Subject: Electric quadcopter for fire and rescue crews

Hello,

Our crews need an electric quadcopter to take ropes, radios and breathing masks to people whom a ladder can't reach. We expect to need 200 aircraft a year.

It must carry 5 kg. Our load carriers clamp to two level 12 mm rails at 155 mm centres. They plug into a five-pin M12 socket for 12 V at 1.5 A, a release signal and a camera line. Our chargers are for 44.4 V lithium packs. Fully loaded, it should hover for at least 6 minutes and land with 20% of its charge left. The loss of one battery must not bring it down. Ready to fly, but without a load, it should weigh 11 kg.

It travels in a locker 1.2 m by 1.2 m and 0.8 m high, with its propellers on. One person should have it ready in two minutes without tools. In flight, its turning propellers must stay within a square of 1.7 m, as crews launch from narrow streets.

The structure must hold an upward thrust of 90 N at each rotor. It must also take a 3 g landing at full load and stand on a 15° slope. Expect light rain and falling ash, but no flight through flames. The satellite receiver and its compass need a place clear of the motor currents.

Our station workshop must be able to change a damaged arm without soldering.

The builder is a small machine shop. It assembles by hand and can't lay up carbon laminate, though it can buy stock carbon goods.

Regards,
Equipment officer, fire and rescue service

## Design

**What the brief loads**

1. **Load cases.** I plan for 16.4 kg at take-off: 11.4 kg of aircraft and 5 kg of load.
   - Hover takes 16.4 × 9.81 / 4 = 40 N per rotor.
   - The arms are sized for 90 N.
   - A 3 g landing puts 3 × 40.2 = 121 N on each of four feet.

**Rotors that clear the body, in a 1.2 m locker**

2. **Folding arms.** A fixed frame could just fit the locker, with its blades parked across the arms and its rotors at most about 530 mm out. The blade tips would then nearly touch the locker's walls, and in flight the discs would end about 230 mm from the centre, close to the tray's corners. With folding arms the rotors stand 650 mm out, the discs end 352 mm from the centre, and about 70 mm stays free on each side in the locker.

3. **Propellers of 595 mm.** The swept square is 919 + 595 = 1514 mm. A 780 mm blade would also fit and hover on about a quarter less power. A blade of the same shape would have (780/595)⁵ = 3.9 times the inertia, so it would answer gusts more slowly. I accept the shorter flight.

4. **Arms fold down.** The hinge lies 35 mm under the arm's axis and the latch is on top.
   - Thrust gives 90 × 0.314 = 28.3 N m at the joint and presses its faces together. They meet only at 43 mm or more above the hinge, so the hinge pulls with at most 28.3/0.043 = 660 N. In double shear, the 6 mm screw sees 12 MPa.
   - With arms that fold up, the latch would carry the flight load: 28.3/0.064 = 440 N. Here it holds only the arm's weight on the ground, about 3 N m or 47 N, and three times that, 140 N, in a 3 g landing.
   - Folded, each hub hangs 231 mm over the floor. A blade reaches 297 mm, so it must be turned across its arm first.

5. **A latch that can't be knocked open.** A claw draws in a keeper pin, and a sprung catch blocks the lever until its button is pressed. The keeper is eccentric by 0.4 mm, which takes up machining scatter. Disc springs brake the hinge at about 5 N m against the arm's 3 N m, so the arm doesn't drop on a hand.

**An arm without laminating**

6. **Stock tube on both sides of the joint.** Boom and arm are cut from stock 35 × 2 carbon tube. The boom bends most at its outer clamp: 90 × 0.482 = 43 N m over 1619 mm³ gives 27 MPa. Outside the joint, the tube sees 23 N m, or 14 MPa. Four booms turned from aluminium to the same section would weigh 0.2 kg more.

7. **Two plates and split clamps.** The 7075-T6 plates are 2 mm thick and 56 mm apart. Clamps 109 and 168 mm from the centre hold each boom. The outer one takes 90 × 541/59 = 825 N, and presses on the tube with 825/(35 × 8) = 2.9 MPa. Spring pins set the angle of boom, sockets, tube and pod, so each rotor stands upright.

**Lift and current**

8. **Direct drive.** At 5000 rpm the propeller needs about 2.5 N m and lifts about 85 N; the motor gives 2.9 N m. Hover needs 2.5 × 40/85 = 1.2 N m, against 1.5 N m continuous. Two 698 bearings carry the shaft, and a circlip under the lower one takes the thrust.

9. **Two packs in parallel.** Each is 44.4 V and 4 Ah, with its own 100 A fuse and 90 A plug. Loaded hover draws about 60 A, so 8 Ah × 0.8 / 60 A = 6.4 minutes. One pack can carry the 60 A alone. Two 5 Ah packs would hover for over 7 minutes, but weigh 0.5 kg more.

10. **Packs on a tray below.** Between the plates, the corners of two packs side by side would reach 119 mm from the centre, where the booms begin at 102 mm. On the tray they are open to hand, and two straps hold them. The tray is 1 mm carbon sheet, 0.1 kg lighter than aluminium. The packs lie across both beams under it, so it hardly bends.

**Wires through a moving joint**

11. **A plugged loom inside the arm.** Folding lengthens the wires' way by about √2 × 43 − 16 = 45 mm. A coil in the boom's root holds over 70 mm of slack. Each loom has a plug at both ends, and its controller sits on the pod's aluminium cover, which cools it. Motor, pod and controller come off without soldering.

**Standing, landing and navigating**

12. **Splayed legs on two skids.** The skids reach 257 mm behind the centre. Even with the centre of gravity as high as the arms, at 580 mm, the aircraft tips only at atan(257/580) = 24°. A leg is 20 × 1 carbon tube. If the braces gave no help, 121 N × 0.188 m over 270 mm³ would be 84 MPa at its socket.

13. **A folding mast.** It holds receiver and compass about 200 mm over the canopy. A threaded collar locks its hinge. Folded, the aircraft is about 687 mm high.

**Making**

- Booms, arm tubes and battery tray: sawn, drilled and milled from stock carbon tube and sheet, wet, to keep the dust out of lungs and electronics.
- Plates, controller tray, pod covers and hatch: laser cut. The hatch is phenolic laminate, the rest aluminium.
- Clamps, sockets, levers, pods and brackets: milled aluminium. Round seats are bored, and pinch slits run out at an edge.
- Motor bases, bells, hubs and mast pieces: turned, then drilled or milled where needed.
- Tees at braces and skids: moulded in glass-filled nylon. Sixteen halves per aircraft make 3200 a year, enough for moulds. Each half draws straight out.
- Canopy: vacuum formed in ASA, with 3° of draft on its sides.
- Bought: the other carbon tubes, cut and drilled, mast rod, propellers, motor sets, bearings, packs and electronics.

**Assembly and service**

1. Fit leg sockets and canopy posts to the lower plate. Clamp in the booms, add the upper plate with its avionics, and bolt through.
2. Add legs, tray brackets, braces and skids.
3. Build each fold joint on the bench, then pin and pinch it to its boom. Add the arm tube.
4. Press the upper bearing into the motor base, then the shaft through it with the inner ring backed. The lower bearing goes in last, by both rings, so no press force crosses the balls.
5. Fit motor and pod. Draw in the loom, plug up the controller and close the cover.
6. Fit power board, hatch, tray and rails, then canopy and mast. Check the motors' directions before the propellers go on.

To change an arm, open the pod, unplug the controller, cut the loom's tie and undo the hinge.

**Check against the brief**

- 5 kg on 12 mm rails at 155 mm: met in layout; strength to be tested. The braces leave only 116 mm between them, so a wider load that reaches below them must hang on a line. Whether that suits the crews' carriers is still to be asked of them.
- M12 socket, 12 V at 1.5 A, release and camera lines: met. A breaker cuts the supply above 2 A.
- 44.4 V: met.
- 6 minutes loaded: 6.4 estimated; to be tested. If hover takes more than 64 A, it misses and needs the 5 Ah packs, with their 0.5 kg.
- One battery lost: hover current is within plug and fuse ratings; to be tested. Full thrust takes about 160 A, which overloads the remaining plug and can blow its fuse, so the pilot must land gently. Since a blown fuse would drop the aircraft, a shunt on the power board measures each pack's current. The flight controller can so tell when one is lost, and is set to hold the total under 90 A from then on. Whether that is enough to steer in gusts is to be tested on a tether.
- 11 kg without load: **missed**, at about 11.4 kg, to be confirmed on the scales. The parts come to 11.0 kg and the wires to about 0.4 kg: 5 m in the arms at 44 g/m, and nearly as much again elsewhere. Plates of stock carbon sheet would save 0.3 kg: 11.4 − 0.3 = 11.1 kg, which is still 0.1 kg over. Before release it must be worked out whether such an upper plate would buckle under the arms' thrust, how the lower one would hold the legs and the hatch's nuts, and where the last 0.1 kg can come off. The model doesn't have these savings.
- Locker: met, at about 1060 × 1060 × 687 mm with the propellers on.
- Swept square of 1.7 m: met, at 1514 mm.
- Ready in two minutes without tools: no tools needed; time to be tested. The mast collar takes 11 turns.
- 90 N at each rotor: the boom's 27 MPa is small against the several hundred that tube with mostly lengthwise plies bears, pin holes included. Not shown are the tube wall under the clamps' 2.9 MPa and the plates' bending; both must be worked out before release, and the whole load path is to be tested.
- 3 g landing: to be tested, above all the lower plate round the leg sockets. Without the braces' help each leg would bring 121 N × 0.204 m = 25 N m into its 2 mm; the plate's stress with them has to be calculated first.
- 15° slope: met for tipping, at 24° or more; the skids' grip on wet ground is to be tested.
- Rain and ash: to be tested. The motors are open to cooling air, and only bearing shields and varnish protect them. The cell alarms hang in the open as bare boards; they need a sleeve or coating, which isn't in the model yet.
- Receiver and compass: about 200 mm over the canopy; compass error to be tested.
- Arm change without soldering: met.
- Vibration: the rotors hover at about 48 to 57 Hz, and I expect some frame resonances in that band. To be measured; any found there must be shifted out of it by stiffening the piece concerned.

design.py (build123d, millimetres) builds the pieces and their assembly, and ends with product, the parts list, where each made piece names the folder of its shop programs. Its other words: bodies: what moves as one, the first standing still; joins: how the copies of a body hold; joints: a tree, each at 0 in the pose drawn; stops: copies that meet at the end of a range; springs: their two ends; cables: drawn only; order: each copy with the way it comes from, and how far; show: about six seconds of the product at work; carries: the load of its use; yearly: how many are made in a year; spec: the ratings, loads, sizes and flows of such a product; drives: what moves each axis; tools: tool points with their payload; balances: it walks, flies, swims or balances. Part 1 of 4:

FILE: design.py
"""Fire rescue quadcopter with four folding arms."""
import math
from functools import cache

from build123d import *


# ---- Threads and fits ----
PITCH = {3: 0.5, 4: 0.7, 5: 0.8}
CLEAR = {3: 3.4, 4: 4.5}  # clearance holes, ISO 273 medium
TAP_RUN_OUT = 3  # pitches of core hole under a blind thread
CLAMP_PLAY = 0.1  # of a tube in its seat before it is pinched
PIN_PRESS = 0.02  # a dowel's hole is reamed so much under
LEAD_IN = 0.5
SLIT = 1.5
PINCH_M = 3

# ---- Layout ----
ROTOR_R = 650
FOLD_R = 336
ARM_ANGLES = (45, 135, 225, 315)
BLADE_ANGLES = (-50, 38, -33, 40)

# ---- Body; heights are from the arms' axis ----
PLATE_T = 2
PLATE_GAP = 56
DECK_Z = PLATE_GAP / 2 + PLATE_T
LOWER_HALF, LOWER_CORNER = 148, 175
UPPER_HALF, UPPER_CORNER = 144, 173
CLAMP_RS = (109, 168)
CLAMP_W, CLAMP_T, CLAMP_GAP, CLAMP_BOLT_Y = 51, 8, 0.6, 21.5
POST_R, POST_W, POST_BACK, POST_TAP = 138, 8, 4, 8
POST_YS = (0, -20, 0, 0)  # the rear post stands off the middle, so that the canopy and its compass go on one way only
CANOPY_SCREW_Z = -2
SIDE_HOLES = ((-116, 0), (116, 0))  # leads to the gear
DECK_HOLE = (0, -22)
GROMMET_D, GROMMET_BORE, GROMMET_LIP, GROMMET_T = 20, 15, 2.5, 2
SMALL_GROMMET_D, SMALL_GROMMET_BORE = 16, 12
BUTTON_AT, BUTTON_HOLE = (0, 121), 12.2  # safety button
HATCH_T, HATCH_LAP, HATCH_SCREW_OUT, CLINCH_HOLE = 1.5, 10, 5.5, 4.2  # a closed hatch under the power board
BAY_HALF, BAY_CORNER, BAY_NOSE_X, BAY_NOSE_Y = 84, 72, 35, -97  # the board goes through this opening without its plugs
LEAD_HOLES, LEAD_NOTCH = ((-22, -86), (22, -86)), 12  # the battery leads slip out of the hatch sideways
UPPER_WINDOWS = ((0, 100, 76, 48), (0, -111, 84, 28), (-88, 0, 22, 64), (88, 0, 22, 64), (0, 30, 56, 44))  # x, y, width, length
BOOM_WINDOW, WINDOW_R = (40, 28), 8

# ---- Canopy ----
CANOPY_HALF, CANOPY_CORNER, CANOPY_DRAFT = 153, 180, 3
CANOPY_RIM, CANOPY_EAVE, CANOPY_TOP = -31, 38, 73
CANOPY_WALL, CANOPY_EDGE_R = 1.8, 9
SEAL_T, SEAL_SQUEEZE, SEAL_WASHER_D = 1.2, 0.3, 8  # rubber washers take up the formed wall's scatter
ROOF_SIDE = ((149, 44), (66, 64))  # out from the middle, height
ROOF_FRONT = ((149, CANOPY_EAVE), (135, 52))
ROOF_REAR = ((149, CANOPY_EAVE), (128, CANOPY_TOP))
ROOF_CORNER = ((176, CANOPY_EAVE), (156, 52))
UNDER_SPINE, SPINE_FOOT = ((132, 47), (5, 66)), 42
SPINE_CREASE = ((66, 150, 70), (66, -5, 70), (120, -104, 52))
SPINE_FLANK, SPINE_WAIST_R = 40, 30
CROWN_R, CROWN_Y, CROWN_FLAT = 720, 20, 0.3  # the flat is the mast's seat
ARCH_R, ARCH_Z = 23.5, -3
FLUTE_X, FLUTE_R, FLUTE_DEPTH, FLUTE_FOOT = 73, 6, 2.2, -22

# ---- Boom and arm tube ----
BOOM_START = 102
ARM_D, ARM_WALL, ARM_SHORT = 35, 2, 3  # both tubes end clear of the fold's grommets

# ---- Fold joint; x is from the butting faces, outward ----
SOCKET_D, SOCKET_L, SOCKET_SEAT, SOCKET_WAY, SOCKET_FLAT = 40, 56, 48, 33, 9
BUTT_LAND_Z, BUTT_RELIEF = 8, 0.5  # the sockets butt only above this height, 43 and more from the hinge
WEB_T, WEB_HOLE, WEB_LIP, LOOM_WAY, LOOM_D = 2, 25, 3, 19, 11.5  # each socket's floor holds a grommet; the loom slides in it, and its XT60 plugs, 16.7 across, pass it
SOCKET_SLIT_L, SOCKET_BLEND, KEEL, KEEL_FLAT = 26, 6.5, 21, 7
EAR_L, EAR_Y, EAR_TOP, EAR_R, PINCH_Y, PINCH_SPOT_D = 11, 25.5, 7, 2, 21.5, 6.2
KEY_D, KEY_L, KEY_FROM_MOUTH = 3, 5, 20  # spring pins, tight in both pieces, set each rotor upright
HINGE_Z, HINGE_R, HINGE_D, FORK_W, FORK_L, FORK_GAP = -35, 8, 6, 28, 14, 14.3
TONGUE_W, TONGUE_L, TONGUE_ROOT, TONGUE_HEEL = 12, 18, -22, -28.5
BUSH_D, BUSH_L, BUSH_FLANGE_D, BUSH_FLANGE_T, BUSH_PRESS = 8, 6, 12, 1, 0.04
HINGE_SCREW_L, HINGE_THREAD_L, HINGE_NECK_L = 35, 9.5, 2.4  # ISO 7379
HINGE_WASHER_D, HINGE_WASHER_BORE, HINGE_WASHER_T = 10, 5.3, 1  # ISO 7089
THIMBLE_D, THIMBLE_PLAY, THIMBLE_EDGE, THIMBLE_FLANGE_D, THIMBLE_FLANGE_T, THIMBLE_FLOAT = 10, 0.04, 0.3, 19, 1.8, 0.7
THIMBLE_SPOT_D, THIMBLE_SINK, THIMBLE_KEY_R, THIMBLE_KEY_ANGLE, THIMBLE_KEY_L, THIMBLE_NOTCH = 20, 1, 8.5, 135, 8, 3.2  # a pin in the fork keeps the brake's torque off screw and nut
# The hinge screw's shoulder ends 1.7 short of the washer, so the lock nut sets the brake: to 5 N m (16 N at the rotor) against the arm's 3 N m, and again as it wears
DISC_D, DISC_BORE, DISC_T, DISC_CONE, DISC_SQUEEZE, DISC_NEST = 12.5, 6.2, 0.7, 0.3, 0.2, 5  # DIN 2093 A; two nests, rim to rim, press with 3 kN
LATCH_PIVOT, KEEPER = (-7, 30), (26, 29)
KEEPER_D, KEEPER_THROW, KEEPER_HEAD_D, KEEPER_TAIL_D, KEEPER_PLAY, KEEPER_SHORT, KEEPER_TAP, KEEPER_SLOT = 6, 0.4, 7, 5, 0.03, 0.3, 6.5, (1.5, 1.2)  # an eccentric pin
KEEPER_WASHER_D, KEEPER_WASHER_BORE, KEEPER_WASHER_T = 7, 3.2, 0.5  # ISO 7089
LATCH_PIN_D, LATCH_HOLE_D = 5, 5.1
CHEEK_W, CHEEK_R, CHEEK_GAP, CHEEK_FLOOR, LATCH_PAD_L = 28, 7, 20.4, 22, 25
LEVER_W, LEVER_TOP, LEVER_TAIL, LEVER_HUB_R, LEVER_SLOT, LEVER_REST, CLAW_TIP, CLAW_RAMP = 20, 43, 37, 6, 15.5, 0.2, 23, 5
CLAW_DRAW = 4  # degrees: the claw draws the joint shut, and locks itself
COIL_WIRE, COIL_R, COIL_TURNS, COIL_PITCH, COIL_PRELOAD = 1.5, 6.5, 8, 1.52, 68  # 3.4 N at the lever's tail
COIL_FOOT_ANGLE, COIL_FOOT_L, COIL_ARM_L = 87, 14.3, 11  # the foot lies along the socket's pad
ARBOR_D, ARBOR_BORE, ARBOR_L = 10, 5.3, 15  # keeps the coil on the pin's axis
FOLD_ANGLE, LATCH_ANGLE = 90, 90

# ---- Safety catch, in the lever's channel; x and z are from the lever's pivot ----
CATCH_W, CHANNEL_W, CHANNEL_FLOOR, CATCH_ANGLE = 8, 8.3, 5.5, 13
CATCH_BUTTON, CATCH_BUTTON_TOP, CATCH_BACK = (9, 15.5), 17, 12.5
CATCH_PIVOT, CATCH_PIN_D, CATCH_HOLE_D, CATCH_HEEL, CATCH_TAIL_Z = (27, 8.5), 3, 3.1, 23.5, 9.5
HOOK_PLAY, HOOK_GAP, HOOK_OVER, HOOK_T, HOOK_R = 1, 0.5, 0.6, 4, 1.6  # play under and beside the keeper; the nose ends so far outside the keeper's middle
CATCH_SPRING_AT, CATCH_SPRING_D, CATCH_SPRING_WIRE, CATCH_SPRING_COILS, CATCH_SPRING_L, CATCH_SPRING_FREE, CATCH_SEAT_D = (15, 1), 5, 0.5, 7, 9.5, 14, 5.3

# ---- Motor pod; x is from the rotor's axis, outward ----
POD_TOP, POD_BOTTOM, POD_W, POD_NOSE, POD_NOSE_R = 12, -KEEL, 80, 68, 38
POD_NECK, POD_NECK_W, POD_SHOULDER, POD_SHOULDER_R = -55, 44, -26, 30
POD_MOUTH, POD_SEAT, POD_SLIT_L, POD_HUMP_L = -96, 38, 21, 6
POD_EDGE, POD_PEEP, POD_PEEP_D = 1, (42, -31), CLEAR[3]  # the controller's lamp is seen through the small hole
POD_WALL, POD_ROOF, POD_WAY_D, POD_WAY_Z = 2, 2, LOOM_WAY, -2
COVER_T, COVER_PLAY, COVER_BOSS_R, COVER_VENT, COVER_VENT_Y = 1.5, 0.2, 4, (40, 5), 29
COVER_SCREWS = ((-35, -29.5), (-35, 29.5), (53, -26.5), (53, 26.5))
ESC_SIZE, ESC_X = (72, 42, 19), 8
ESC_INLET_Z, ESC_SIGNAL_Y, ESC_OUTLET_Z, PHASE_YS = 14, 14, 4.5, (7, -7, 0)  # its sockets, from its underside
BULLET_D, BULLET_L, BULLET_SLEEVE_D, BULLET_SLEEVE_L = 4, 8, 5.5, 8  # the phase plugs pass the motor's wire bush one by one
LOOM_TIE_W, LOOM_TIE_T, LOOM_TIE_HEAD = 7.6, 1.5, (12, 9)
ESC_SCREWS = tuple((ESC_X + x, y) for x in (-30, 30) for y in (-16, 16))

# ---- Motor; z is from the pod's top ----
MOTOR_D, BASE_D, BASE_T, PILOT_D, PILOT_L = 69.4, 66, 7, 24, 2
MOTOR_PCD, VENT_PCD, VENT_D = 35, 48, 12
BASE_POCKET_ID, BASE_POCKET_D, BASE_POCKET_H = 43, 62, 4.5  # lightens the base from below
HUB_D, HUB_TOP, HUB_STEP_D, HUB_WAY = 24, 34, 28, 16.5
BEARING_BORE, BEARING_D, BEARING_W, BEARING_ZS = 8, 19, 6, (3, 28)  # 698
BEARING_SEAT = BEARING_D - 0.01  # M7; retaining compound holds the ring when the hub is warm
STATOR_D, STATOR_Z, STATOR_H, SLOTS, POLES, YOKE_D, TOOTH_W, END_TURN = 62, 14, 15, 24, 28, 38, 2.6, 3.5
RING_ID, RING_Z, RING_TOP, AIR_GAP, GLUE_PLAY = 66.6, 8, 37, 0.3, 0.04
BELL_TOP, BELL_RIM, BELL_FLAT_D, BELL_WEB, BELL_BOSS_D, BELL_BOSS_Z = 46, 43.5, 36, 41.5, 28, 35.5
FAN_VANES, FAN_ID, FAN_GAP, FAN_TOP = 12, 54, 8, 40  # vanes under the bell's top draw air up through the windings
SPIGOT_L, SPIGOT_WALL, BELL_FOOT_D = 3, 1.5, 11.4
SHAFT_SEAT_D, SHAFT_PRESS, SHAFT_COLLAR_D, SHAFT_COLLAR_T, SHAFT_END = 9, 0.03, 12, 2, 0
CLIP_GROOVE_D, CLIP_GROOVE_W, CLIP_T = 7.6, 0.9, 0.8  # DIN 471
SHIM_D, SHIM_T = 14, 0.5  # DIN 988, picked to leave 0.1 of end play
CLIP_Z = BEARING_ZS[0] - SHIM_T
ADAPTER_D, ADAPTER_H, ADAPTER_FLANGE_D, ADAPTER_FLANGE_T = 28, 15, 33, 3
PROP_BORE, PROP_PCD, PROP_HUB_D, PROP_HUB_T, PILOT_PLAY = 6, 20, 30, 6, 0.05
PROP_PLAY = 0.02  # the ground pilot in the propeller's H7 bore leaves 1.4 g mm at most
PUTTY_Z, PUTTY_H, PUTTY_T, PUTTY_ARC, PUTTY_ANGLES = 29.5, 4, 1.6, 40, (0, 180)  # balancing putty in the magnet ring, over the magnets
CAP_D, CAP_H, CAP_SINK, CAP_SINK_D = 28, 6, 3.5, 5.8
PROP_Z = BELL_TOP + ADAPTER_H
SHAFT_TOP = PROP_Z + PROP_HUB_T + 3
BLADE_EDGE = 0.8  # land on both edges of a blade
BLADE_STEP = 17.5
BLADE = (  # at each step from the hub: trailing edge y, leading edge y, their heights, thickness
    (-17, 17, 0, 0, 5.4), (-16.4, 16.5, 0, 0, 5.4), (-15.4, 16.2, -1.5, 1.4, 5.2), (-16.8, 19.8, -4.8, 3.8, 4.8), (-21, 27, -9, 6.6, 4.4), (-25, 33.3, -11.7, 8.6, 4.2),
    (-27.3, 35.8, -12.3, 9, 4), (-28, 35.6, -11.3, 8.5, 3.9), (-27.6, 33.9, -9.6, 7.6, 3.8), (-26.5, 31.5, -7.7, 6.7, 3.6), (-25.1, 29, -6, 6.1, 3.4), (-23.7, 26.5, -4.5, 5.6, 3.2),
    (-22.3, 24.1, -3.2, 5.3, 3), (-20.9, 21.7, -2.1, 5, 2.8), (-19.5, 19.3, -1.1, 4.8, 2.6), (-18.1, 17, -0.1, 4.7, 2.3), (-16, 14, 0.9, 4.5, 2), (-10, 7, 2.1, 4.1, 1.4))

# ---- Landing gear; distances run down a leg from the lower plate ----
LEG_D, LEG_WALL, LEG_X, LEG_Y, LEG_SPLAY, LEG_L = 20, 1, 134, 68, 21, 570
SKID_L, SKID_Y = 570, -28  # both skids reach further toward the nose
SLEEVE_D, SLEEVE_BORE, FRONT_SLEEVE_L, REAR_SLEEVE_L, SLEEVE_OVER = 36, 19.4, 185, 160, 2
BRACE_AT, BRACKET_AT = 443, 202
COLLAR_D, LUG_W, LUG_REACH, LUG_SCREW, LUG_BLEND = 25, 12, 21, 16.5, 3.2
MOUNT_BACK, MOUNT_W, MOUNT_SHOULDER, MOUNT_L, MOUNT_FLOOR, MOUNT_LUG_L = 20, 28, 15, 45, 18, 11
MOUNT_SCREWS = tuple((x, y) for x in (-12, 5) for y in (-9, 9))
MOUNT_TAP = 10
BRACKET_H, BRACKET_ARM_W, BRACKET_ARM_T, BRACKET_END_R = 14, 14, 6, 6.5
TEE_D, TEE_GAP, TEE_BLEND, TEE_BOSS_D, TEE_BOSS_Z = 24.4, 0.8, 2, 8, 12.6
SKID_TEE_L, SKID_TEE_H, SKID_BOLT_X, SKID_LEG_BOLT, LEG_SHORT = 50, 42, 18.5, 28, 11
BRACE_TEE_UP, BRACE_TEE_DOWN, BRACE_TEE_L, BRACE_BOLT, BRACE_SHORT = 24, 16, 42, 34, 15
SPLAY = math.radians(LEG_SPLAY)
LEG_TOP_Z = SLEEVE_D / 2 + LEG_L * math.cos(SPLAY)
ARM_Z = LEG_TOP_Z + DECK_Z

# ---- Battery tray ----
TRAY_W, TRAY_L, TRAY_R, TRAY_T, TRAY_BOLT_X = 364, 268, 22, 1, 170
TRAY_BOLT_L = 25
TRAY_Z = LEG_TOP_Z - BRACKET_AT * math.cos(SPLAY) - BRACKET_ARM_T / 2
BRACKET_REACH = LEG_X + BRACKET_AT * math.sin(SPLAY) - TRAY_BOLT_X
SLOT_XS, SLOT_Y, SLOT_W, SLOT_L = (75, 107), 46, 4, 24
PACK_SIZE, PACK_X, PACK_Y, PACK_EDGE_R, PACK_END = (64, 200, 42), 32.5, -18, 6, 6
PAD_T = 4
STRAP_YS, STRAP_W, STRAP_T = (-28, 42), 20, 1.2
STRAP_X = PACK_X + PACK_SIZE[0] / 2 + STRAP_T / 2
TRAY_WINDOWS = tuple((x, y, 40, 52) for x in (-28, 28) for y in (-72, 15))
BEAM_L, BEAM_W, BEAM_H, BEAM_T, BEAM_BOLT = 356, 15, 30, 1.5, 8.5  # two angles carry the tray and the rails
RAIL_D, RAIL_WALL, RAIL_L, RAIL_X, RAIL_DROP = 12, 1, 200, 77.5, 13  # payload rails 155 apart
RAIL_PIN_D, RAIL_PIN_L, RAIL_FLOAT = 3, 20, 0.3
OUTLET_X, OUTLET_DROP, OUTLET_HOLE = 125, 16, 16.5  # the payload's socket, in the far beam
OUTLET_CABLE_D, OUTLET_TIE_ATS, OUTLET_TIE_ANGLE = 6, (105, 160), 125  # its sleeved wires are tied behind the far right leg
BOOT_WALL, BOOT_GRIP, BOOT_TAPER, BOOT_L = 1.5, 1, (21, 29), 35  # drawn as it would shrink if free; from the beam's face
BEAM_Y = LEG_Y - BEAM_BOLT
RAIL_PIN_Y = BEAM_Y + BEAM_T + GROMMET_T + RAIL_FLOAT + RAIL_PIN_D / 2

# ---- Mast; z is from the canopy's top ----
MAST_Y, MAST_D, MAST_TOP = 105, 5, 190
FOOT_T, FOOT_TOE_W, FOOT_SCREW_R, FOOT_TOE_R, FOOT_BLEND, FOOT_SINK_D = 3, 9, 15, 4.4, 3.2, 6.8
MAST_POST_D, MAST_POST_TOP, MAST_FORK, MAST_FORK_FLOOR, MAST_PIN_D, MAST_PIN_L = 8, 11.5, 3.1, 4.5, 2, 6
MAST_COLLAR_D, MAST_COLLAR_H, MAST_PITCH, MAST_LIFT, MAST_RUN_OFF, MAST_SKIRT_D, MAST_COLLAR_EDGE = 11, 15, 1, 11, 19, 8.2, 0.3
MAST_CONE_D, MAST_CONE_ANGLE, MAST_RING_CORD, MAST_RING_GAP = 9, 30, 1, 0.8  # the collar seats on a cone, and an O-ring under it keeps it from working loose
MAST_PIVOT = FOOT_T + MAST_COLLAR_D / 2
HEEL_TONGUE, HEEL_BELOW, HEEL_SHOULDER, HEEL_TOP, HEEL_SEAT = 3, 2.5, 5.3, 22, 12  # from the pivot
SEAT_STEM_D, SEAT_STEM_L, SEAT_D, SEAT_H, SEAT_BORE = 11, 12, 36, 20, 10
ANTENNA_D, ANTENNA_H, ANTENNA_SEAM_Z, SEAM_W = 50, 12, 5.5, 0.6
MAST_CABLE_HOLE, MAST_CABLE_D, MAST_GROMMET_D = (-11, MAST_Y + 11), 3, 6
TIE_ZS = (68, 122, 170)

# ---- Avionics ----
BOARD_W, BOARD_T, BOARD_R, BOARD_SCREW, BOARD_POST_H, BOARD_POST_FLATS = 110, 2, 4, 49, 15, 5.5
BOARD_Z = PLATE_GAP / 2 - BOARD_POST_H  # it hangs under the upper plate, its parts and sockets toward the hatch
XT60_AT, XT60_PITCH, XT60_HOLE, XT60_SIZE = 46, 7.2, 2.7, (16, 15.6, 8.2)
XT60_BACK, XT60_SHOULDER, XT60_NOSE = -1.9, 7.65, 15.35  # XT60PW-F, from its pins
BATTERY_PADS = (((-21.5, -48), (-37, -45.5)), ((-48, -21.5), (-45.5, -37)))  # plus and minus of each pack, on the board
BATTERY_WIRE_HOLE = 4.5
SHUNT_SIZE, SHUNTS = (10, 5.2, 1.5), ((-21.5, -34, 90), (-34, -21.5, 0))  # one in each pack's plus line: x, y, angle
SIGNAL_SOCKET, VIDEO_SOCKET, PAYLOAD_SOCKET, SOCKET_H, XT30_H = (28, -44), (-28, 44), (-44, 28), 7, 12
PORT_DEPTH = 1.5
FC_Y, FC_SIZE, FC_TRAY, FC_TRAY_T = 30, (60, 46, 16), (98, 70), 1.5
DAMPERS = tuple((x, y) for x in (-41, 41) for y in (-27, 27))
DAMPER_HOLE, DAMPER_D, DAMPER_H = 7, 12, 8
HUB_AT, HUB_SIZE = (-38, -64), (46, 36, 12)
LINK_AT, LINK_SIZE, LINK_PORTS = (34, -64), (54, 44, 16), (-18, -6, 6, 18)  # data, aerial, camera, 12 V

# ---- Fittings on the gear ----
LAMP_AT, LAMP_SIZE = 141, (27, 10, 30)
RADIO_AT, RADIO_SIZE = 318, (24, 13, 66)
RECEIVER_AT, RECEIVER_SIZE = (-142, -107), (34, 46, 14)
AERIAL_L, AERIAL_W, AERIAL_T, AERIAL_CLIP_D = 94, 17, 6, 25
AERIAL_BRACE_X, AERIAL_LEG_AT, AERIAL_LEG_TILT = -240, 490, 14
XT90_SIZE, ALARM_SIZE = (30, 21, 10.5), (52, 26, 11)

CORNERS = ((1, 1), (-1, 1), (-1, -1), (1, -1))
BELOW = (Align.CENTER, Align.CENTER, Align.MAX)
ABOVE = (Align.CENTER, Align.CENTER, Align.MIN)


# ======== Sketch and feature helpers ========
def polar(radius, angle):
    return radius * math.cos(math.radians(angle)), radius * math.sin(math.radians(angle))


def bolt_circle(diameter, start=0):
    return [polar(diameter / 2, start + 90 * k) for k in range(4)]


def outline(*corners, mode=Mode.ADD):
    """Adds a closed outline to the sketch; a corner is (x, y) or (x, y, radius)."""
    with BuildSketch() as flat:
        with BuildLine():
            radii = [corner[2] if len(corner) > 2 else 0 for corner in corners]
            if any(radii):
                FilletPolyline([corner[:2] for corner in corners], radius=radii, close=True)
            else:
                Polyline([corner[:2] for corner in corners], close=True)
        make_face()
    add([face if face.normal_at().Z > 0 else -face for face in flat.faces()], mode=mode)


def both_sides(*corners):
    """Completes an outline from its half at +y."""
    return [*corners, *((x, -y, *rest) for x, y, *rest in reversed(corners))]


def blend(sketch, radius):
    """Rounds the sketch's inside corners, as an end mill leaves them."""
    face = sketch.faces()[0]
    covered = lambda v: sum(face.is_inside((v.X + x, v.Y + y, 0)) for x, y in (polar(0.05, 7 + 10 * k) for k in range(36)))
    fillet([v for v in sketch.vertices() if covered(v) > 19], radius)


def drill(at, way, diameter, depth, lead_in=0):
    """A flat-bottomed hole from a point along a direction."""
    with Locations(Plane(origin=at, z_dir=way)):
        Cylinder(diameter / 2, depth, align=ABOVE, mode=Mode.SUBTRACT)
        if lead_in:
            Cone(diameter / 2 + lead_in, diameter / 2, lead_in, align=ABOVE, mode=Mode.SUBTRACT)


def tap(at, way, size, depth):
    """A blind tapped hole with its core hole."""
    drill(at, way, size, depth)
    drill(at, way, size - PITCH[size], depth + TAP_RUN_OUT * PITCH[size])


def pinch_hole(at, way, half):
    """Clearance down to the slit at a point, thread beyond it."""
    drill(at, -Vector(way), CLEAR[PINCH_M], half)
    drill(at, way, PINCH_M, half)


def turned(*profile):
    """Revolves a profile of (radius, z) corners about z."""
    with BuildSketch(Plane.XZ) as section:
        outline(*profile)
    revolve(section.sketch, Axis.Z)


def octagon(half, corner, radius):
    cut = corner * math.sqrt(2) - half
    return [(*turn_xy(90 * k, half, y), radius) for k in range(4) for y in (-cut, cut)]


def windows(places):
    for x, y, width, length in places:
        with Locations((x, y)):
            RectangleRounded(width, length, WINDOW_R, mode=Mode.SUBTRACT)


def holes(places, diameter):
    with Locations(*places):
        Circle(diameter / 2, mode=Mode.SUBTRACT)


def tube(diameter, wall, length):
    with BuildSketch() as section:
        Circle(diameter / 2)
        Circle(diameter / 2 - wall, mode=Mode.SUBTRACT)
    extrude(section.sketch, length)


def turn_xy(angle, x, y):
    return tuple(Vector(x, y).rotate(Axis.Z, angle))[:2]


CLAMP_BOLTS = [turn_xy(a, r, y) for a in ARM_ANGLES for r in CLAMP_RS for y in (-CLAMP_BOLT_Y, CLAMP_BOLT_Y)]
POSTS = [turn_xy(90 * k, POST_R, y) for k, y in enumerate(POST_YS)]
LEG_SCREWS = [(sx * (LEG_X + x), sy * LEG_Y + sx * y) for sx, sy in CORNERS for x, y in MOUNT_SCREWS]
BOARD_SCREWS = [(x * BOARD_SCREW, y * BOARD_SCREW) for x, y in CORNERS]
BOARD_POSTS = [turn_xy(ARM_ANGLES[0], x, y) for x, y in BOARD_SCREWS]
TRAY_BOLTS = [(x * TRAY_BOLT_X, y * LEG_Y) for x, y in CORNERS]
HATCH_SCREWS = [*(polar(BAY_HALF + HATCH_SCREW_OUT, angle) for angle in (0, 90, 180)), (0, BAY_NOSE_Y - HATCH_SCREW_OUT)]


# ======== Body ========
def bay(out, mode):
    """The opening for the power board, grown by out."""
    outline(*octagon(BAY_HALF + out, BAY_CORNER + out, WINDOW_R + out), mode=mode)
    with Locations((0, BAY_NOSE_Y - out)):
        RectangleRounded(2 * (BAY_NOSE_X + out), BAY_HALF, WINDOW_R + out, align=(Align.CENTER, Align.MIN), mode=mode)


def make_lower_plate():
    with BuildPart() as plate:
        with BuildSketch():
            outline(*octagon(LOWER_HALF, LOWER_CORNER, 6))
            holes(CLAMP_BOLTS + POSTS, CLEAR[3])
            holes(LEG_SCREWS, CLEAR[4])
            holes(SIDE_HOLES, GROMMET_D)
            holes([BUTTON_AT], BUTTON_HOLE)
            holes(HATCH_SCREWS, CLINCH_HOLE)
            bay(0, Mode.SUBTRACT)
        extrude(amount=PLATE_T)
    return plate.part


def make_hatch():
    with BuildPart() as hatch:
        with BuildSketch():
            bay(HATCH_LAP, Mode.ADD)
            holes(HATCH_SCREWS, CLEAR[3])
            holes(LEAD_HOLES, SMALL_GROMMET_D)
            with Locations(*LEAD_HOLES):
                Rectangle(LEAD_NOTCH, BAY_HALF, align=(Align.CENTER, Align.MAX), mode=Mode.SUBTRACT)
        extrude(amount=HATCH_T)
    return hatch.part


def make_upper_plate():
    with BuildPart() as plate:
        with BuildSketch():
            outline(*octagon(UPPER_HALF, UPPER_CORNER, 6))
            holes(CLAMP_BOLTS + POSTS + BOARD_POSTS, CLEAR[3])
            holes(SIDE_HOLES + (DECK_HOLE,), GROMMET_D)
            holes([(x, FC_Y + y) for x, y in DAMPERS], DAMPER_HOLE)
            windows(UPPER_WINDOWS)
            with PolarLocations(sum(CLAMP_RS) / 2, len(ARM_ANGLES), ARM_ANGLES[0]):
                RectangleRounded(*BOOM_WINDOW, WINDOW_R, mode=Mode.SUBTRACT)
        extrude(amount=PLATE_T)
    return plate.part


def make_root_clamp():
    """The lower half of a split clamp round the boom, whose axis is x."""
    with BuildPart() as clamp:
        with BuildSketch(Plane.YZ):
            with Locations((0, -CLAMP_GAP / 2)):
                Rectangle(CLAMP_W, (PLATE_GAP - CLAMP_GAP) / 2, align=(Align.CENTER, Align.MAX))
            Circle(ARM_D / 2, mode=Mode.SUBTRACT)
        extrude(amount=CLAMP_T / 2, both=True)
        for y in (-CLAMP_BOLT_Y, CLAMP_BOLT_Y):
            drill((0, y, 0), (0, 0, -1), CLEAR[3], PLATE_GAP)
        drill((0, 0, 0), (0, 0, -1), KEY_D, PLATE_GAP)
    return clamp.part


def canopy_side(z, inset=0.0):
    """How far the canopy's side stands from the middle at a height."""
    return CANOPY_HALF - (z - CANOPY_RIM) * math.tan(math.radians(CANOPY_DRAFT)) - inset


CANOPY_NORMAL = Vector(*polar(1, CANOPY_DRAFT)).rotate(Axis.X, 90)
POST_INSET = CANOPY_WALL + SEAL_T
POST_FACE = Vector(canopy_side(CANOPY_SCREW_Z) - POST_R, 0, CANOPY_SCREW_Z) - CANOPY_NORMAL * POST_INSET * CANOPY_NORMAL.X


def make_canopy_post():
    """Spaces the plates; its outer face leans with the canopy's wall."""
    half = PLATE_GAP / 2
    with BuildPart() as post:
        with BuildSketch(Plane.XZ):
            outline((-POST_BACK, -half), *((canopy_side(z, POST_INSET) - POST_R, z) for z in (-half, half)), (-POST_BACK, half))
        extrude(amount=POST_W / 2, both=True)
        for way in (1, -1):
            tap((0, 0, -way * half), (0, 0, way), 3, POST_TAP)
        tap(POST_FACE, -CANOPY_NORMAL, 3, POST_TAP)
    return post.part


def facet(angle, line):
    """The plane through two (out, height) points, on the side of the canopy that faces an angle."""
    (r0, z0), (r1, z1) = line
    return Plane(Vector(*polar(r0, angle), z0), z_dir=Vector(*polar(z1 - z0, angle), r0 - r1))


EAVES = [facet(270, ROOF_FRONT), facet(90, ROOF_REAR), *(facet(angle, ROOF_CORNER) for angle in ARM_ANGLES[2:])]


def spine_flank(side, start, end):
    start, end = (Vector(side * x, y, z) for x, y, z in (start, end))
    along = end - start
    up = along.cross(Vector(0, 0, 1).cross(along))
    return Plane(start, z_dir=up.rotate(Axis(start, along), -side * SPINE_FLANK))


def canopy_spine(inset):
    """The domed crown, which widens to the nose between the shoulders."""
    with BuildPart() as spine:
        with Locations(Pos(0, CROWN_Y, CANOPY_TOP + CROWN_FLAT - CROWN_R) * Rot(-90, 0, 0) * Rot(0, 0, 90)):
            Sphere(CROWN_R - inset, arc_size2=0, align=BELOW)
            Cylinder(CROWN_R - inset, 2 * CANOPY_HALF, align=ABOVE)
        for plane in EAVES:
            split(bisect_by=plane.offset(-inset), keep=Keep.BOTTOM)
        split(bisect_by=Plane.XY.offset(SPINE_FOOT - 20))
        for side in (1, -1):
            with BuildPart(mode=Mode.SUBTRACT):
                with Locations((side * CANOPY_CORNER, 0, 0)):
                    Box(2 * CANOPY_CORNER, 4 * CANOPY_CORNER, 4 * CANOPY_TOP)
                for start, end in zip(SPINE_CREASE, SPINE_CREASE[1:]):
                    split(bisect_by=spine_flank(side, start, end).offset(-inset))
        rising = lambda edges: [edge for edge in edges if edge.bounding_box().max.Z > SPINE_FOOT - 19]
        fillet(rising(spine.edges().filter_by(GeomType.LINE).filter_by_position(Axis.Y, -CROWN_Y, CROWN_Y)), SPINE_WAIST_R + inset)
        fillet(rising(spine.edges()), CANOPY_EDGE_R - inset)
        split(bisect_by=Plane.XY.offset(SPINE_FOOT - inset))
        split(bisect_by=Plane.XY.offset(CANOPY_TOP - inset), keep=Keep.BOTTOM)
    return spine.part


@cache
def canopy_form(inset):
    """The canopy as a solid, set in from its outside; it runs on below the rim."""
    wall = lambda half: ((half, CANOPY_RIM), (half - CANOPY_HALF + canopy_side(CANOPY_EAVE), CANOPY_EAVE))
    walls = [facet(angle, wall(CANOPY_CORNER if angle % 90 else CANOPY_HALF)) for angle in range(0, 360, 45)]
    top = UNDER_SPINE[1][1]
    with BuildPart() as form:
        with Locations((0, 0, top - CANOPY_EDGE_R)):
            Box(3 * CANOPY_HALF, 3 * CANOPY_HALF, top - CANOPY_RIM + 2 * CANOPY_EDGE_R, align=BELOW)
        for plane in (*walls, *EAVES, facet(0, ROOF_SIDE), facet(180, ROOF_SIDE), facet(270, UNDER_SPINE)):
            split(bisect_by=plane.offset(-CANOPY_EDGE_R), keep=Keep.BOTTOM)
        offset(amount=CANOPY_EDGE_R - inset)
        add(canopy_spine(inset))
        for x, y in CORNERS:  # stiffening flutes
            foot = (x * FLUTE_X, y * (canopy_side(FLUTE_FOOT) + FLUTE_R - FLUTE_DEPTH), FLUTE_FOOT)
            with BuildPart(mode=Mode.SUBTRACT):
                with BuildSketch(Plane.XZ) as flute:
                    outline((0, -FLUTE_R - inset), (FLUTE_R + inset, -FLUTE_R - inset, FLUTE_R + inset - 0.5), (FLUTE_R + inset, 2 * CANOPY_TOP), (0, 2 * CANOPY_TOP))
                with Locations(Pos(foot) * Rot(y * CANOPY_DRAFT, 0, y * 90)):
                    add(Solid.revolve(flute.sketch.face(), 360, Axis.Z))
    return form.part


FOOT_SCREWS = bolt_circle(2 * FOOT_SCREW_R)
CANOPY_HOLES = [(Vector(canopy_side(CANOPY_SCREW_Z), y, CANOPY_SCREW_Z).rotate(Axis.Z, 90 * k), CANOPY_NORMAL.rotate(Axis.Z, 90 * k)) for k, y in enumerate(POST_YS)]  # place and normal


def make_canopy():
    with BuildPart() as canopy:
        add(canopy_form(0))
        add(canopy_form(CANOPY_WALL), mode=Mode.SUBTRACT)
        split(bisect_by=Plane.XY.offset(CANOPY_RIM), keep=Keep.TOP)
        for angle in ARM_ANGLES:
            with BuildSketch(Plane(origin=polar(CLAMP_RS[1], angle), x_dir=polar(1, angle + 90), z_dir=polar(1, angle))):
                with Locations((0, ARCH_Z - ARCH_R)):
                    SlotCenterToCenter(2 * ARCH_R, 2 * ARCH_R, rotation=90)
            extrude(amount=CANOPY_CORNER - CLAMP_RS[1] + CANOPY_EDGE_R, mode=Mode.SUBTRACT)
        for place, normal in CANOPY_HOLES:
            drill(place + normal, -normal, CLEAR[4], 3 * CANOPY_WALL)
        for x, y in FOOT_SCREWS:
            drill((x, MAST_Y + y, CANOPY_TOP + 1), (0, 0, -1), CLEAR[3], 3 * CANOPY_WALL)
        drill((*MAST_CABLE_HOLE, CANOPY_TOP + 1), (0, 0, -1), MAST_GROMMET_D, 3 * CANOPY_WALL)
    return canopy.part


# ======== Arms ========
SOCKET_MOUTH = FOLD_R - SOCKET_L
BOOM_L = SOCKET_MOUTH + SOCKET_SEAT - ARM_SHORT - BOOM_START
ARM_START = FOLD_R + SOCKET_L - SOCKET_SEAT + ARM_SHORT
ARM_L = ROTOR_R + POD_MOUTH + POD_SEAT - ARM_START
KEY_X = SOCKET_L - KEY_FROM_MOUTH
POD_KEY_X = POD_MOUTH + KEY_FROM_MOUTH - 4
ARM_KEYS = (FOLD_R + KEY_X - ARM_START, ROTOR_R + POD_KEY_X - ARM_START)
BOOM_KEYS = ((CLAMP_RS[0], 1), (CLAMP_RS[0], -1), (FOLD_R - KEY_X, -1))  # along the arm; +1 underneath
WAY_L = SOCKET_L - SOCKET_SEAT - WEB_T


def make_boom():
    """About z, which runs out along the arm; +x is its underside."""
    with BuildPart() as boom:  # cut from stock carbon tube
        tube(ARM_D, ARM_WALL, BOOM_L)
        for along, side in BOOM_KEYS:
            drill((0, 0, along - BOOM_START), (side, 0, 0), KEY_D, ARM_D)
    return boom.part


def make_arm_tube():
    with BuildPart() as arm:  # cut from stock carbon tube
        tube(ARM_D, ARM_WALL, ARM_L)
        for along in ARM_KEYS:
            drill((0, 0, along), (1, 0, 0), KEY_D, ARM_D)
    return arm.part


def socket_section(ears=False, fork=False, cheeks=False):
    """The section of a fold socket, with what stands off it at that place."""
    half = SOCKET_D / 2
    with BuildSketch() as section:
        Circle(half)
        outline((half, 0), (-half, 0), (-half, -SOCKET_FLAT), (-KEEL_FLAT, -KEEL), (KEEL_FLAT, -KEEL), (half, -SOCKET_FLAT))
        if ears:
            outline((-EAR_Y, -SOCKET_FLAT), (EAR_Y, -SOCKET_FLAT), (EAR_Y, EAR_TOP), (-EAR_Y, EAR_TOP))
        if fork:
            Rectangle(FORK_W, -TONGUE_ROOT, align=(Align.CENTER, Align.MAX))
        if cheeks:
            Rectangle(CHEEK_W, CHEEK_FLOOR, align=(Align.CENTER, Align.MIN))
        if ears or fork or cheeks:
            blend(section, SOCKET_BLEND)
    return section.sketch


def along_x(section, start, end):
    extrude(Plane.YZ.offset(start) * section, end - start, dir=(1, 0, 0))


def pinch_seat(mouth, way, seat, slit):
    """Tube seat, slit and pinch screw holes at a collar's mouth; way is +1 if the seat runs toward +x."""
    drill((mouth, 0, 0), (way, 0, 0), ARM_D + CLAMP_PLAY, seat, LEAD_IN)
    with Locations((mouth, 0, 0)):
        Box(2 * slit, 3 * EAR_Y, SLIT, mode=Mode.SUBTRACT)
    for y in (-PINCH_Y, PINCH_Y):
        pinch_hole((mouth + way * EAR_L / 2, y, 0), (0, 0, -1), KEEL)
        drill((mouth + way * EAR_L / 2, y, EAR_TOP), (0, 0, 1), PINCH_SPOT_D, KEEL)


def pinch_collar(mouth, way):
    with BuildPart() as ears:
        along_x(socket_section(ears=True), mouth, mouth + way * EAR_L)
        with BuildSketch():
            with Locations((mouth + way * EAR_L / 2, 0)):
                RectangleRounded(EAR_L, 2 * EAR_Y, EAR_R)
        extrude(amount=SOCKET_D, both=True, mode=Mode.INTERSECT)
    add(ears.part)
    pinch_seat(mouth, way, SOCKET_SEAT, SOCKET_SLIT_L)


def latch_cheeks(x, z, hole):
    """Two cheeks on a socket's back, with a hole for a pin at x, z."""
    along_x(socket_section(cheeks=True), x - CHEEK_R, x + CHEEK_R)
    with BuildPart() as cheeks:
        with BuildSketch(Plane.XZ):
            outline((x - CHEEK_R, CHEEK_FLOOR), (x + CHEEK_R, CHEEK_FLOOR), (x + CHEEK_R, z + CHEEK_R, CHEEK_R - 0.5), (x - CHEEK_R, z + CHEEK_R, CHEEK_R - 0.5))
        extrude(amount=CHEEK_W / 2, both=True)
        Box(4 * SOCKET_L, CHEEK_GAP, 4 * SOCKET_D, mode=Mode.SUBTRACT)
        drill((x, -CHEEK_W, z), (0, 1, 0), hole, 2 * CHEEK_W)
    add(cheeks.part)


BUSH_FACE = TONGUE_W / 2 + BUSH_FLANGE_T
NEST_H = DISC_NEST * DISC_T + DISC_CONE - DISC_SQUEEZE
THIMBLE_SPOT_Y = FORK_W / 2 - THIMBLE_SINK
THIMBLE_L = THIMBLE_SPOT_Y - BUSH_FACE + THIMBLE_FLOAT + THIMBLE_FLANGE_T
DISCS_Y = BUSH_FACE + THIMBLE_L + NEST_H  # where the two nests meet
THIMBLE_KEY = Vector(0, THIMBLE_SPOT_Y, HINGE_Z) + Vector(*polar(THIMBLE_KEY_R, THIMBLE_KEY_ANGLE)).rotate(Axis.X, 90)
KEEPER_AXIS = (KEEPER[0], KEEPER[1] + KEEPER_THROW)


def wire_way(way):
    """From a socket's butting face: room for the wires to bend in, and the grommet's hole behind it."""
    drill((0, 0, 0), (way, 0, 0), SOCKET_WAY, WAY_L, LEAD_IN)
    drill((0, 0, 0), (way, 0, 0), WEB_HOLE, SOCKET_L)


def make_inner_socket():
    low, round_r = HINGE_Z - HINGE_R, HINGE_R - 0.5
    with BuildPart() as socket:
        along_x(socket_section(), -SOCKET_L, 0)
        along_x(socket_section(fork=True), -FORK_L, 0)
        along_x(socket_section(cheeks=True), -LATCH_PAD_L, -FORK_L)  # the pad for the spring's foot and the lever's horns
        latch_cheeks(*LATCH_PIVOT, LATCH_PIN_D - PIN_PRESS)
        with BuildSketch(Plane.XZ):
            outline((-FORK_L, TONGUE_ROOT), (-FORK_L, HINGE_Z + HINGE_R), (-HINGE_R, low, round_r), (HINGE_R, low, round_r), (HINGE_R, HINGE_Z + HINGE_R, HINGE_R / 2), (0, HINGE_Z + HINGE_R), (0, TONGUE_ROOT))
        extrude(amount=FORK_W / 2, both=True)
        with Locations((0, FORK_GAP / 2 - BUSH_FACE, HINGE_Z + HINGE_R)):  # the fork's floor stops the tongue's heel
            Box(4 * FORK_L, FORK_GAP, 3 * HINGE_R, align=BELOW, mode=Mode.SUBTRACT)
        drill((0, 0, HINGE_Z), (0, -1, 0), HINGE_D, FORK_W)
        drill((0, 0, HINGE_Z), (0, 1, 0), THIMBLE_D, FORK_W)
        drill((0, THIMBLE_SPOT_Y, HINGE_Z), (0, 1, 0), THIMBLE_SPOT_D, FORK_W)
        drill(THIMBLE_KEY, (0, -1, 0), KEY_D, THIMBLE_SPOT_Y)
        pinch_collar(-SOCKET_L, 1)
        wire_way(-1)
        drill((-KEY_X, 0, 0), (0, 0, 1), KEY_D, SOCKET_D)
    return socket.part


def make_outer_socket():
    low = HINGE_Z - HINGE_R
    with BuildPart() as socket:
        along_x(socket_section(), 0, SOCKET_L)
        along_x(socket_section(fork=True), 0, TONGUE_L)
        latch_cheeks(*KEEPER_AXIS, KEEPER_TAIL_D)
        drill((KEEPER_AXIS[0], 0, KEEPER_AXIS[1]), (0, 1, 0), KEEPER_HEAD_D, CHEEK_W)
        with BuildSketch(Plane.XZ):
            outline((0, TONGUE_ROOT), (0, TONGUE_HEEL), (-4.5, TONGUE_HEEL), (-HINGE_R, HINGE_Z), (-HINGE_R, low, 1), (HINGE_R - 1, low, HINGE_R), (TONGUE_L, TONGUE_ROOT - 3), (TONGUE_L, TONGUE_ROOT))
        extrude(amount=TONGUE_W / 2, both=True)
        with Locations((0, 0, BUTT_LAND_Z)):
            Box(2 * BUTT_RELIEF, 2 * SOCKET_D, BUTT_LAND_Z - TONGUE_HEEL, align=BELOW, mode=Mode.SUBTRACT)
        drill((0, -TONGUE_W, HINGE_Z), (0, 1, 0), BUSH_D, 2 * TONGUE_W)
        pinch_collar(SOCKET_L, -1)
        wire_way(1)
        drill((KEY_X, 0, 0), (0, 0, -1), KEY_D, SOCKET_D)
    return socket.part


THIMBLE_R = (THIMBLE_D - THIMBLE_PLAY) / 2
THIMBLE_OUTSIDE = ((THIMBLE_R - THIMBLE_EDGE, 0), (THIMBLE_R, THIMBLE_EDGE), (THIMBLE_R, THIMBLE_L - THIMBLE_FLANGE_T), (THIMBLE_FLANGE_D / 2, THIMBLE_L - THIMBLE_FLANGE_T), (THIMBLE_FLANGE_D / 2, THIMBLE_L))

def make_thimble():
    """Slides in one cheek of the fork, so that the disc springs press the tongue against the other; the notch in its flange keeps it from turning."""
    with BuildPart() as thimble:
        turned((HINGE_D / 2, 0), *THIMBLE_OUTSIDE, (HINGE_D / 2, THIMBLE_L))
        with BuildSketch():
            with Locations((THIMBLE_KEY_R + THIMBLE_NOTCH / 2, 0)):
                SlotCenterToCenter(THIMBLE_NOTCH, THIMBLE_NOTCH)
        extrude(amount=THIMBLE_L, mode=Mode.SUBTRACT)
    return thimble.part


KEEPER_L = CHEEK_W - KEEPER_SHORT
KEEPER_CAM = ((CHEEK_W - CHEEK_GAP) / 2 - KEEPER_SHORT, KEEPER_L - (CHEEK_W - CHEEK_GAP) / 2)
KEEPER_TAIL_R, KEEPER_HEAD_R = (KEEPER_TAIL_D - KEEPER_PLAY) / 2, (KEEPER_HEAD_D - KEEPER_PLAY) / 2
KEEPER_TAIL = ((KEEPER_TAIL_R - KEEPER_SHORT, 0), (KEEPER_TAIL_R, KEEPER_SHORT), (KEEPER_TAIL_R, KEEPER_CAM[0]))


def make_keeper_pin():
    """About its journals. With the arm held up it is turned by its slot, which moves its middle up to 0.4 either way along the arm, until the lever shuts without shake and the catch drops in.
    Its screw then draws its shoulder tight against one cheek."""
    with BuildPart() as keeper:
        turned((0, 0), *KEEPER_TAIL, (0, KEEPER_CAM[0]))
        with Locations((0, KEEPER_THROW, KEEPER_CAM[0])):
            Cylinder(KEEPER_D / 2, KEEPER_CAM[1] - KEEPER_CAM[0], align=ABOVE)
        with Locations((0, 0, KEEPER_L)):
            Cylinder(KEEPER_HEAD_R, KEEPER_L - KEEPER_CAM[1], align=BELOW)
            Box(KEEPER_SLOT[0], 2 * KEEPER_HEAD_D, KEEPER_SLOT[1], align=BELOW, mode=Mode.SUBTRACT)
        tap((0, 0, 0), (0, 0, 1), 3, KEEPER_TAP)
    return keeper.part


LEVER_SLOT_END = COIL_R + COIL_WIRE / 2
KEEPER_X, KEEPER_Z = KEEPER[0] - LATCH_PIVOT[0], KEEPER[1] - LATCH_PIVOT[1]
CATCH_SPRING_TOP = CATCH_SPRING_AT[1] + CATCH_SPRING_L


def make_latch_lever():
    """About its pivot. The claw's face leans a little from square to the line from the pivot: it draws the keeper in, and the load can't lift it.
    With the arm folded it rests on its heel, and the keeper lifts it by the ramp as the arm comes up. The horns stop it when open."""
    kx, kz, hub = KEEPER_X, KEEPER_Z, LEVER_HUB_R
    top, tail, tip, pin = LEVER_TOP - LATCH_PIVOT[1], LEVER_TAIL - LATCH_PIVOT[0], CLAW_TIP - LATCH_PIVOT[1], KEEPER_D / 2
    horn = CHEEK_FLOOR - LATCH_PIVOT[1]
    heel = horn + LEVER_REST
    lean = math.atan2(kz, kx) + math.radians(CLAW_DRAW)
    face = lambda z: kx + (pin - (z - kz) * math.sin(lean)) / math.cos(lean)
    ramp = face(tip) + 1.5
    with BuildPart() as lever:
        with BuildSketch(Plane.XZ):
            outline((-hub, -hub, hub - 0.5), (1, -hub, 2.2), (3, heel, 1), (hub, heel, 0.3), (hub, kz, 2.2), (kx - 8, kz, 2), (kx - 4.5, kz + pin, 4), (face(kz + pin), kz + pin, 2.2),
                    (face(tip), tip, 0.6), (ramp, tip, 1), (ramp + CLAW_RAMP, tip + CLAW_RAMP, 2), (ramp + CLAW_RAMP, top - 6, 3), (tail + 1, top - 3, 1), (tail + 1, top, 1),
                    (-1, top, 3), (-4.5, top + 4, 1), (horn, top + 4, 1), (horn, top - 2, 2), (-hub, top - 7, 3))
        extrude(amount=LEVER_W / 2, both=True)
        with Locations((LEVER_SLOT_END, 0, 0)):  # room for the spring
            Box(3 * hub, LEVER_SLOT, 4 * top, align=(Align.MAX, Align.CENTER, Align.CENTER), mode=Mode.SUBTRACT)
        with BuildSketch(Plane.XZ):  # the catch's channel; its floor and its step are the catch's two stops
            outline((0, CHANNEL_FLOOR), (CATCH_HEEL, CHANNEL_FLOOR), (CATCH_HEEL, -2 * top), (2 * tail, -2 * top), (2 * tail, 2 * top), (0, 2 * top))
        extrude(amount=CHANNEL_W / 2, both=True, mode=Mode.SUBTRACT)
        drill((CATCH_SPRING_AT[0], 0, CATCH_SPRING_AT[1]), (0, 0, 1), CATCH_SEAT_D, top)
        drill((0, -LEVER_W, 0), (0, 1, 0), LATCH_HOLE_D, 2 * LEVER_W)
        drill((CATCH_PIVOT[0], -LEVER_W, CATCH_PIVOT[1]), (0, 1, 0), CATCH_PIN_D - PIN_PRESS, 2 * LEVER_W)
    return lever.part


def make_safety_catch():
    """About the lever's pivot. Its hook lies under the keeper, and a pull on the lever draws it further in: the lever lifts only while the button is held down."""
    pin, tip = KEEPER_D / 2, CLAW_TIP - LATCH_PIVOT[1]
    throat, under, over, nose = KEEPER_X + pin + HOOK_GAP, KEEPER_Z - pin - HOOK_PLAY, KEEPER_Z + pin + HOOK_GAP, KEEPER_X + HOOK_OVER
    with BuildPart() as catch:
        with BuildSketch(Plane.XZ):
            outline((CATCH_BUTTON[0], CATCH_BUTTON_TOP, 1), (CATCH_BUTTON[0], CATCH_TAIL_Z, 0.5), (CATCH_HEEL, CATCH_TAIL_Z, HOOK_R), (CATCH_HEEL, over, 0.5), (throat, over, HOOK_R), (throat, under, HOOK_R),
                    (nose, under), (nose, under - 0.4), (throat + 0.5, tip, 0.5), (throat + HOOK_T, tip + HOOK_T - 0.4, 1.5), (throat + HOOK_T, CATCH_BACK - 6.5, 3), (KEEPER_X - 1, CATCH_BACK, 3),
                    (CATCH_BUTTON[1] + 1.5, CATCH_BACK, HOOK_R), (CATCH_BUTTON[1], CATCH_BUTTON_TOP, 1))
        extrude(amount=CATCH_W / 2, both=True)
        drill((CATCH_PIVOT[0], -CATCH_W, CATCH_PIVOT[1]), (0, 1, 0), CATCH_HOLE_D, 2 * CATCH_W)
        drill((CATCH_SPRING_AT[0], 0, CATCH_SPRING_TOP), (0, 0, -1), CATCH_SEAT_D, CATCH_SPRING_L)
    return catch.part


def make_catch_spring():
    with BuildPart() as spring:
        tube(CATCH_SPRING_D, CATCH_SPRING_WIRE, CATCH_SPRING_L)
    return spring.part


COIL_W = COIL_PITCH * (COIL_TURNS + COIL_FOOT_ANGLE / 360)
COIL_FOOT_WAY = Vector(*polar(1, 90 - COIL_FOOT_ANGLE), 0)
COIL_FOOT = Vector(*polar(COIL_R, -COIL_FOOT_ANGLE), -COIL_W / 2) - COIL_FOOT_WAY * COIL_FOOT_L
COIL_ARM = Vector(COIL_R, COIL_ARM_L, COIL_W / 2)


def make_latch_spring():
    with BuildPart() as spring:
        Cylinder(COIL_R + COIL_WIRE / 2 - 0.02, COIL_W + COIL_WIRE + 0.04)
        Cylinder(COIL_R - COIL_WIRE / 2 - 0.02, 2 * COIL_W, mode=Mode.SUBTRACT)
        for tip, way, length in ((COIL_FOOT, COIL_FOOT_WAY, COIL_FOOT_L), (COIL_ARM, (0, -1, 0), COIL_ARM_L)):
            with Locations(Plane(origin=tip, z_dir=way)):
                Cylinder(COIL_WIRE / 2, length - 0.8, align=ABOVE)
    return spring.part


POD_BACK = POD_MOUTH + POD_SEAT
POD_FRONT = ((POD_SHOULDER, POD_W / 2, POD_SHOULDER_R), (POD_NOSE, POD_W / 2, POD_NOSE_R))


def pod_plan(inset):
    """The outline of the pod's body from above, set in by inset."""
    with BuildSketch() as plan:
        outline(*both_sides((POD_NECK, POD_NECK_W / 2), *POD_FRONT))
        offset(amount=-inset)
        fillet(plan.vertices().group_by(Axis.X)[0], SOCKET_BLEND)
    return plan.sketch


def pod_room():
    """The pocket, round the bosses of the cover's screws."""
    with BuildSketch() as room:
        add(pod_plan(POD_WALL))
        with Locations(*COVER_SCREWS):
            Circle(COVER_BOSS_R + 1, mode=Mode.SUBTRACT)
        offset(amount=-SOCKET_BLEND)
        offset(amount=SOCKET_BLEND)
    return room.sketch


MOTOR_SCREWS = bolt_circle(MOTOR_PCD, 45)
VENTS = bolt_circle(VENT_PCD)


def make_pod():
    neck, height = POD_NECK_W / 2, POD_TOP - POD_BOTTOM
    with BuildPart() as pod:
        along_x(socket_section(ears=True), POD_MOUTH, POD_BACK)
        with BuildSketch(Plane.YZ.offset(POD_BACK)) as hump:  # the collar's back runs out on the roof
            with Locations((0, POD_TOP)):
                Rectangle(POD_W, height, align=(Align.CENTER, Align.MAX))
            Circle(SOCKET_D / 2)
            blend(hump, SOCKET_BLEND)
        extrude(amount=POD_HUMP_L)
        with BuildPart() as case_blank:
            with BuildSketch(Plane.XY.offset(POD_BOTTOM)):
                outline(*both_sides((POD_BACK, POD_W / 2), POD_FRONT[1]))
            extrude(amount=height)
            chamfer(case_blank.edges().group_by(Axis.Z)[-1].sort_by(Axis.X)[1:], POD_EDGE)
        with BuildSketch():
            outline(*both_sides((POD_MOUTH, EAR_Y, EAR_R), (POD_MOUTH + EAR_L - 2, EAR_Y, EAR_R), (POD_MOUTH + EAR_L + 5, neck, SOCKET_BLEND), (POD_NECK, neck, SOCKET_BLEND), *POD_FRONT))
        extrude(amount=SOCKET_D, both=True, mode=Mode.INTERSECT)
        extrude(Plane.XY.offset(POD_BOTTOM) * pod_room(), height - POD_ROOF, dir=(0, 0, 1), mode=Mode.SUBTRACT)
        extrude(Plane.XY.offset(POD_BOTTOM) * pod_plan(POD_WALL / 2), COVER_T, dir=(0, 0, 1), mode=Mode.SUBTRACT)  # the cover's rebate
        pinch_seat(POD_MOUTH, 1, POD_SEAT, POD_SLIT_L)
        drill((POD_BACK, 0, POD_WAY_Z), (1, 0, 0), POD_WAY_D, 2 * POD_HUMP_L)
        drill((POD_KEY_X, 0, 0), (0, 0, -1), KEY_D, SOCKET_D)
        for places, diameter in (([(0, 0)], PILOT_D), (VENTS, VENT_D), (MOTOR_SCREWS, CLEAR[4]), ([POD_PEEP], POD_PEEP_D)):  # pilot, air and phase wires, screws, lamp
            for x, y in places:
                drill((x, y, POD_TOP), (0, 0, -1), diameter, POD_ROOF)
        for x, y in COVER_SCREWS:
            tap((x, y, POD_BOTTOM + COVER_T), (0, 0, 1), 3, POST_TAP)
    return pod.part


def make_pod_cover():
    with BuildPart() as cover:  # cools the speed controller
        with BuildSketch():
            add(pod_plan(POD_WALL / 2 + COVER_PLAY))
            holes(COVER_SCREWS + ESC_SCREWS, CLEAR[3])
            with Locations((ESC_X, -COVER_VENT_Y), (ESC_X, COVER_VENT_Y)):  # air for the windings goes in, rain runs out
                SlotOverall(*COVER_VENT, mode=Mode.SUBTRACT)
        extrude(amount=COVER_T)
    return cover.part


# ======== Motors and propellers ========
PROP_SCREWS = bolt_circle(PROP_PCD, 45)
BASE_OUTSIDE = ((PILOT_D / 2 - PILOT_PLAY / 2 - LEAD_IN, -PILOT_L), (PILOT_D / 2 - PILOT_PLAY / 2, LEAD_IN - PILOT_L), (PILOT_D / 2 - PILOT_PLAY / 2, 0), (BASE_D / 2, 0), (BASE_D / 2, BASE_T - LEAD_IN),
                (BASE_D / 2 - LEAD_IN, BASE_T), (HUB_STEP_D / 2, BASE_T), (HUB_STEP_D / 2, STATOR_Z), (HUB_D / 2 - GLUE_PLAY / 2, STATOR_Z), (HUB_D / 2 - GLUE_PLAY / 2, HUB_TOP - LEAD_IN), (HUB_D / 2 - GLUE_PLAY / 2 - LEAD_IN, HUB_TOP))


def make_motor_base():
    with BuildPart() as base:
        turned((0, -PILOT_L), *BASE_OUTSIDE, (0, HUB_TOP))
        drill((0, 0, HUB_TOP), (0, 0, -1), HUB_WAY, HUB_TOP + PILOT_L)
        drill((0, 0, HUB_TOP), (0, 0, -1), BEARING_SEAT, HUB_TOP - BEARING_ZS[1], LEAD_IN)
        drill((0, 0, -PILOT_L), (0, 0, 1), BEARING_SEAT, PILOT_L + BEARING_ZS[0] + BEARING_W, LEAD_IN)
        for places, diameter in ((MOTOR_SCREWS, 4), (VENTS, VENT_D)):
            for x, y in places:
                drill((x, y, 0), (0, 0, 1), diameter, BASE_T)
        with BuildSketch():
            Circle(BASE_POCKET_D / 2)
            Circle(BASE_POCKET_ID / 2, mode=Mode.SUBTRACT)
        extrude(amount=BASE_POCKET_H, mode=Mode.SUBTRACT)
    return base.part


SPIGOT_R = (RING_ID - GLUE_PLAY) / 2
BELL_CROWN = ((MOTOR_D / 2, RING_TOP), (MOTOR_D / 2, BELL_RIM - 1), (MOTOR_D / 2 - 1, BELL_RIM), (BELL_FLAT_D / 2, BELL_TOP))


def bell_blank():
    with BuildPart() as blank:
        turned((0, HUB_TOP), (BELL_FOOT_D / 2, HUB_TOP), (BELL_FOOT_D / 2, BELL_BOSS_Z), (BELL_BOSS_D / 2, BELL_BOSS_Z), (BELL_BOSS_D / 2, BELL_WEB), (FAN_ID / 2, BELL_WEB), (FAN_ID / 2, RING_TOP),
               (SPIGOT_R - SPIGOT_WALL, RING_TOP), (SPIGOT_R - SPIGOT_WALL, RING_TOP - SPIGOT_L), (SPIGOT_R - LEAD_IN, RING_TOP - SPIGOT_L), (SPIGOT_R, RING_TOP - SPIGOT_L + LEAD_IN), (SPIGOT_R, RING_TOP),
               *BELL_CROWN, (0, BELL_TOP))
    return blank.part
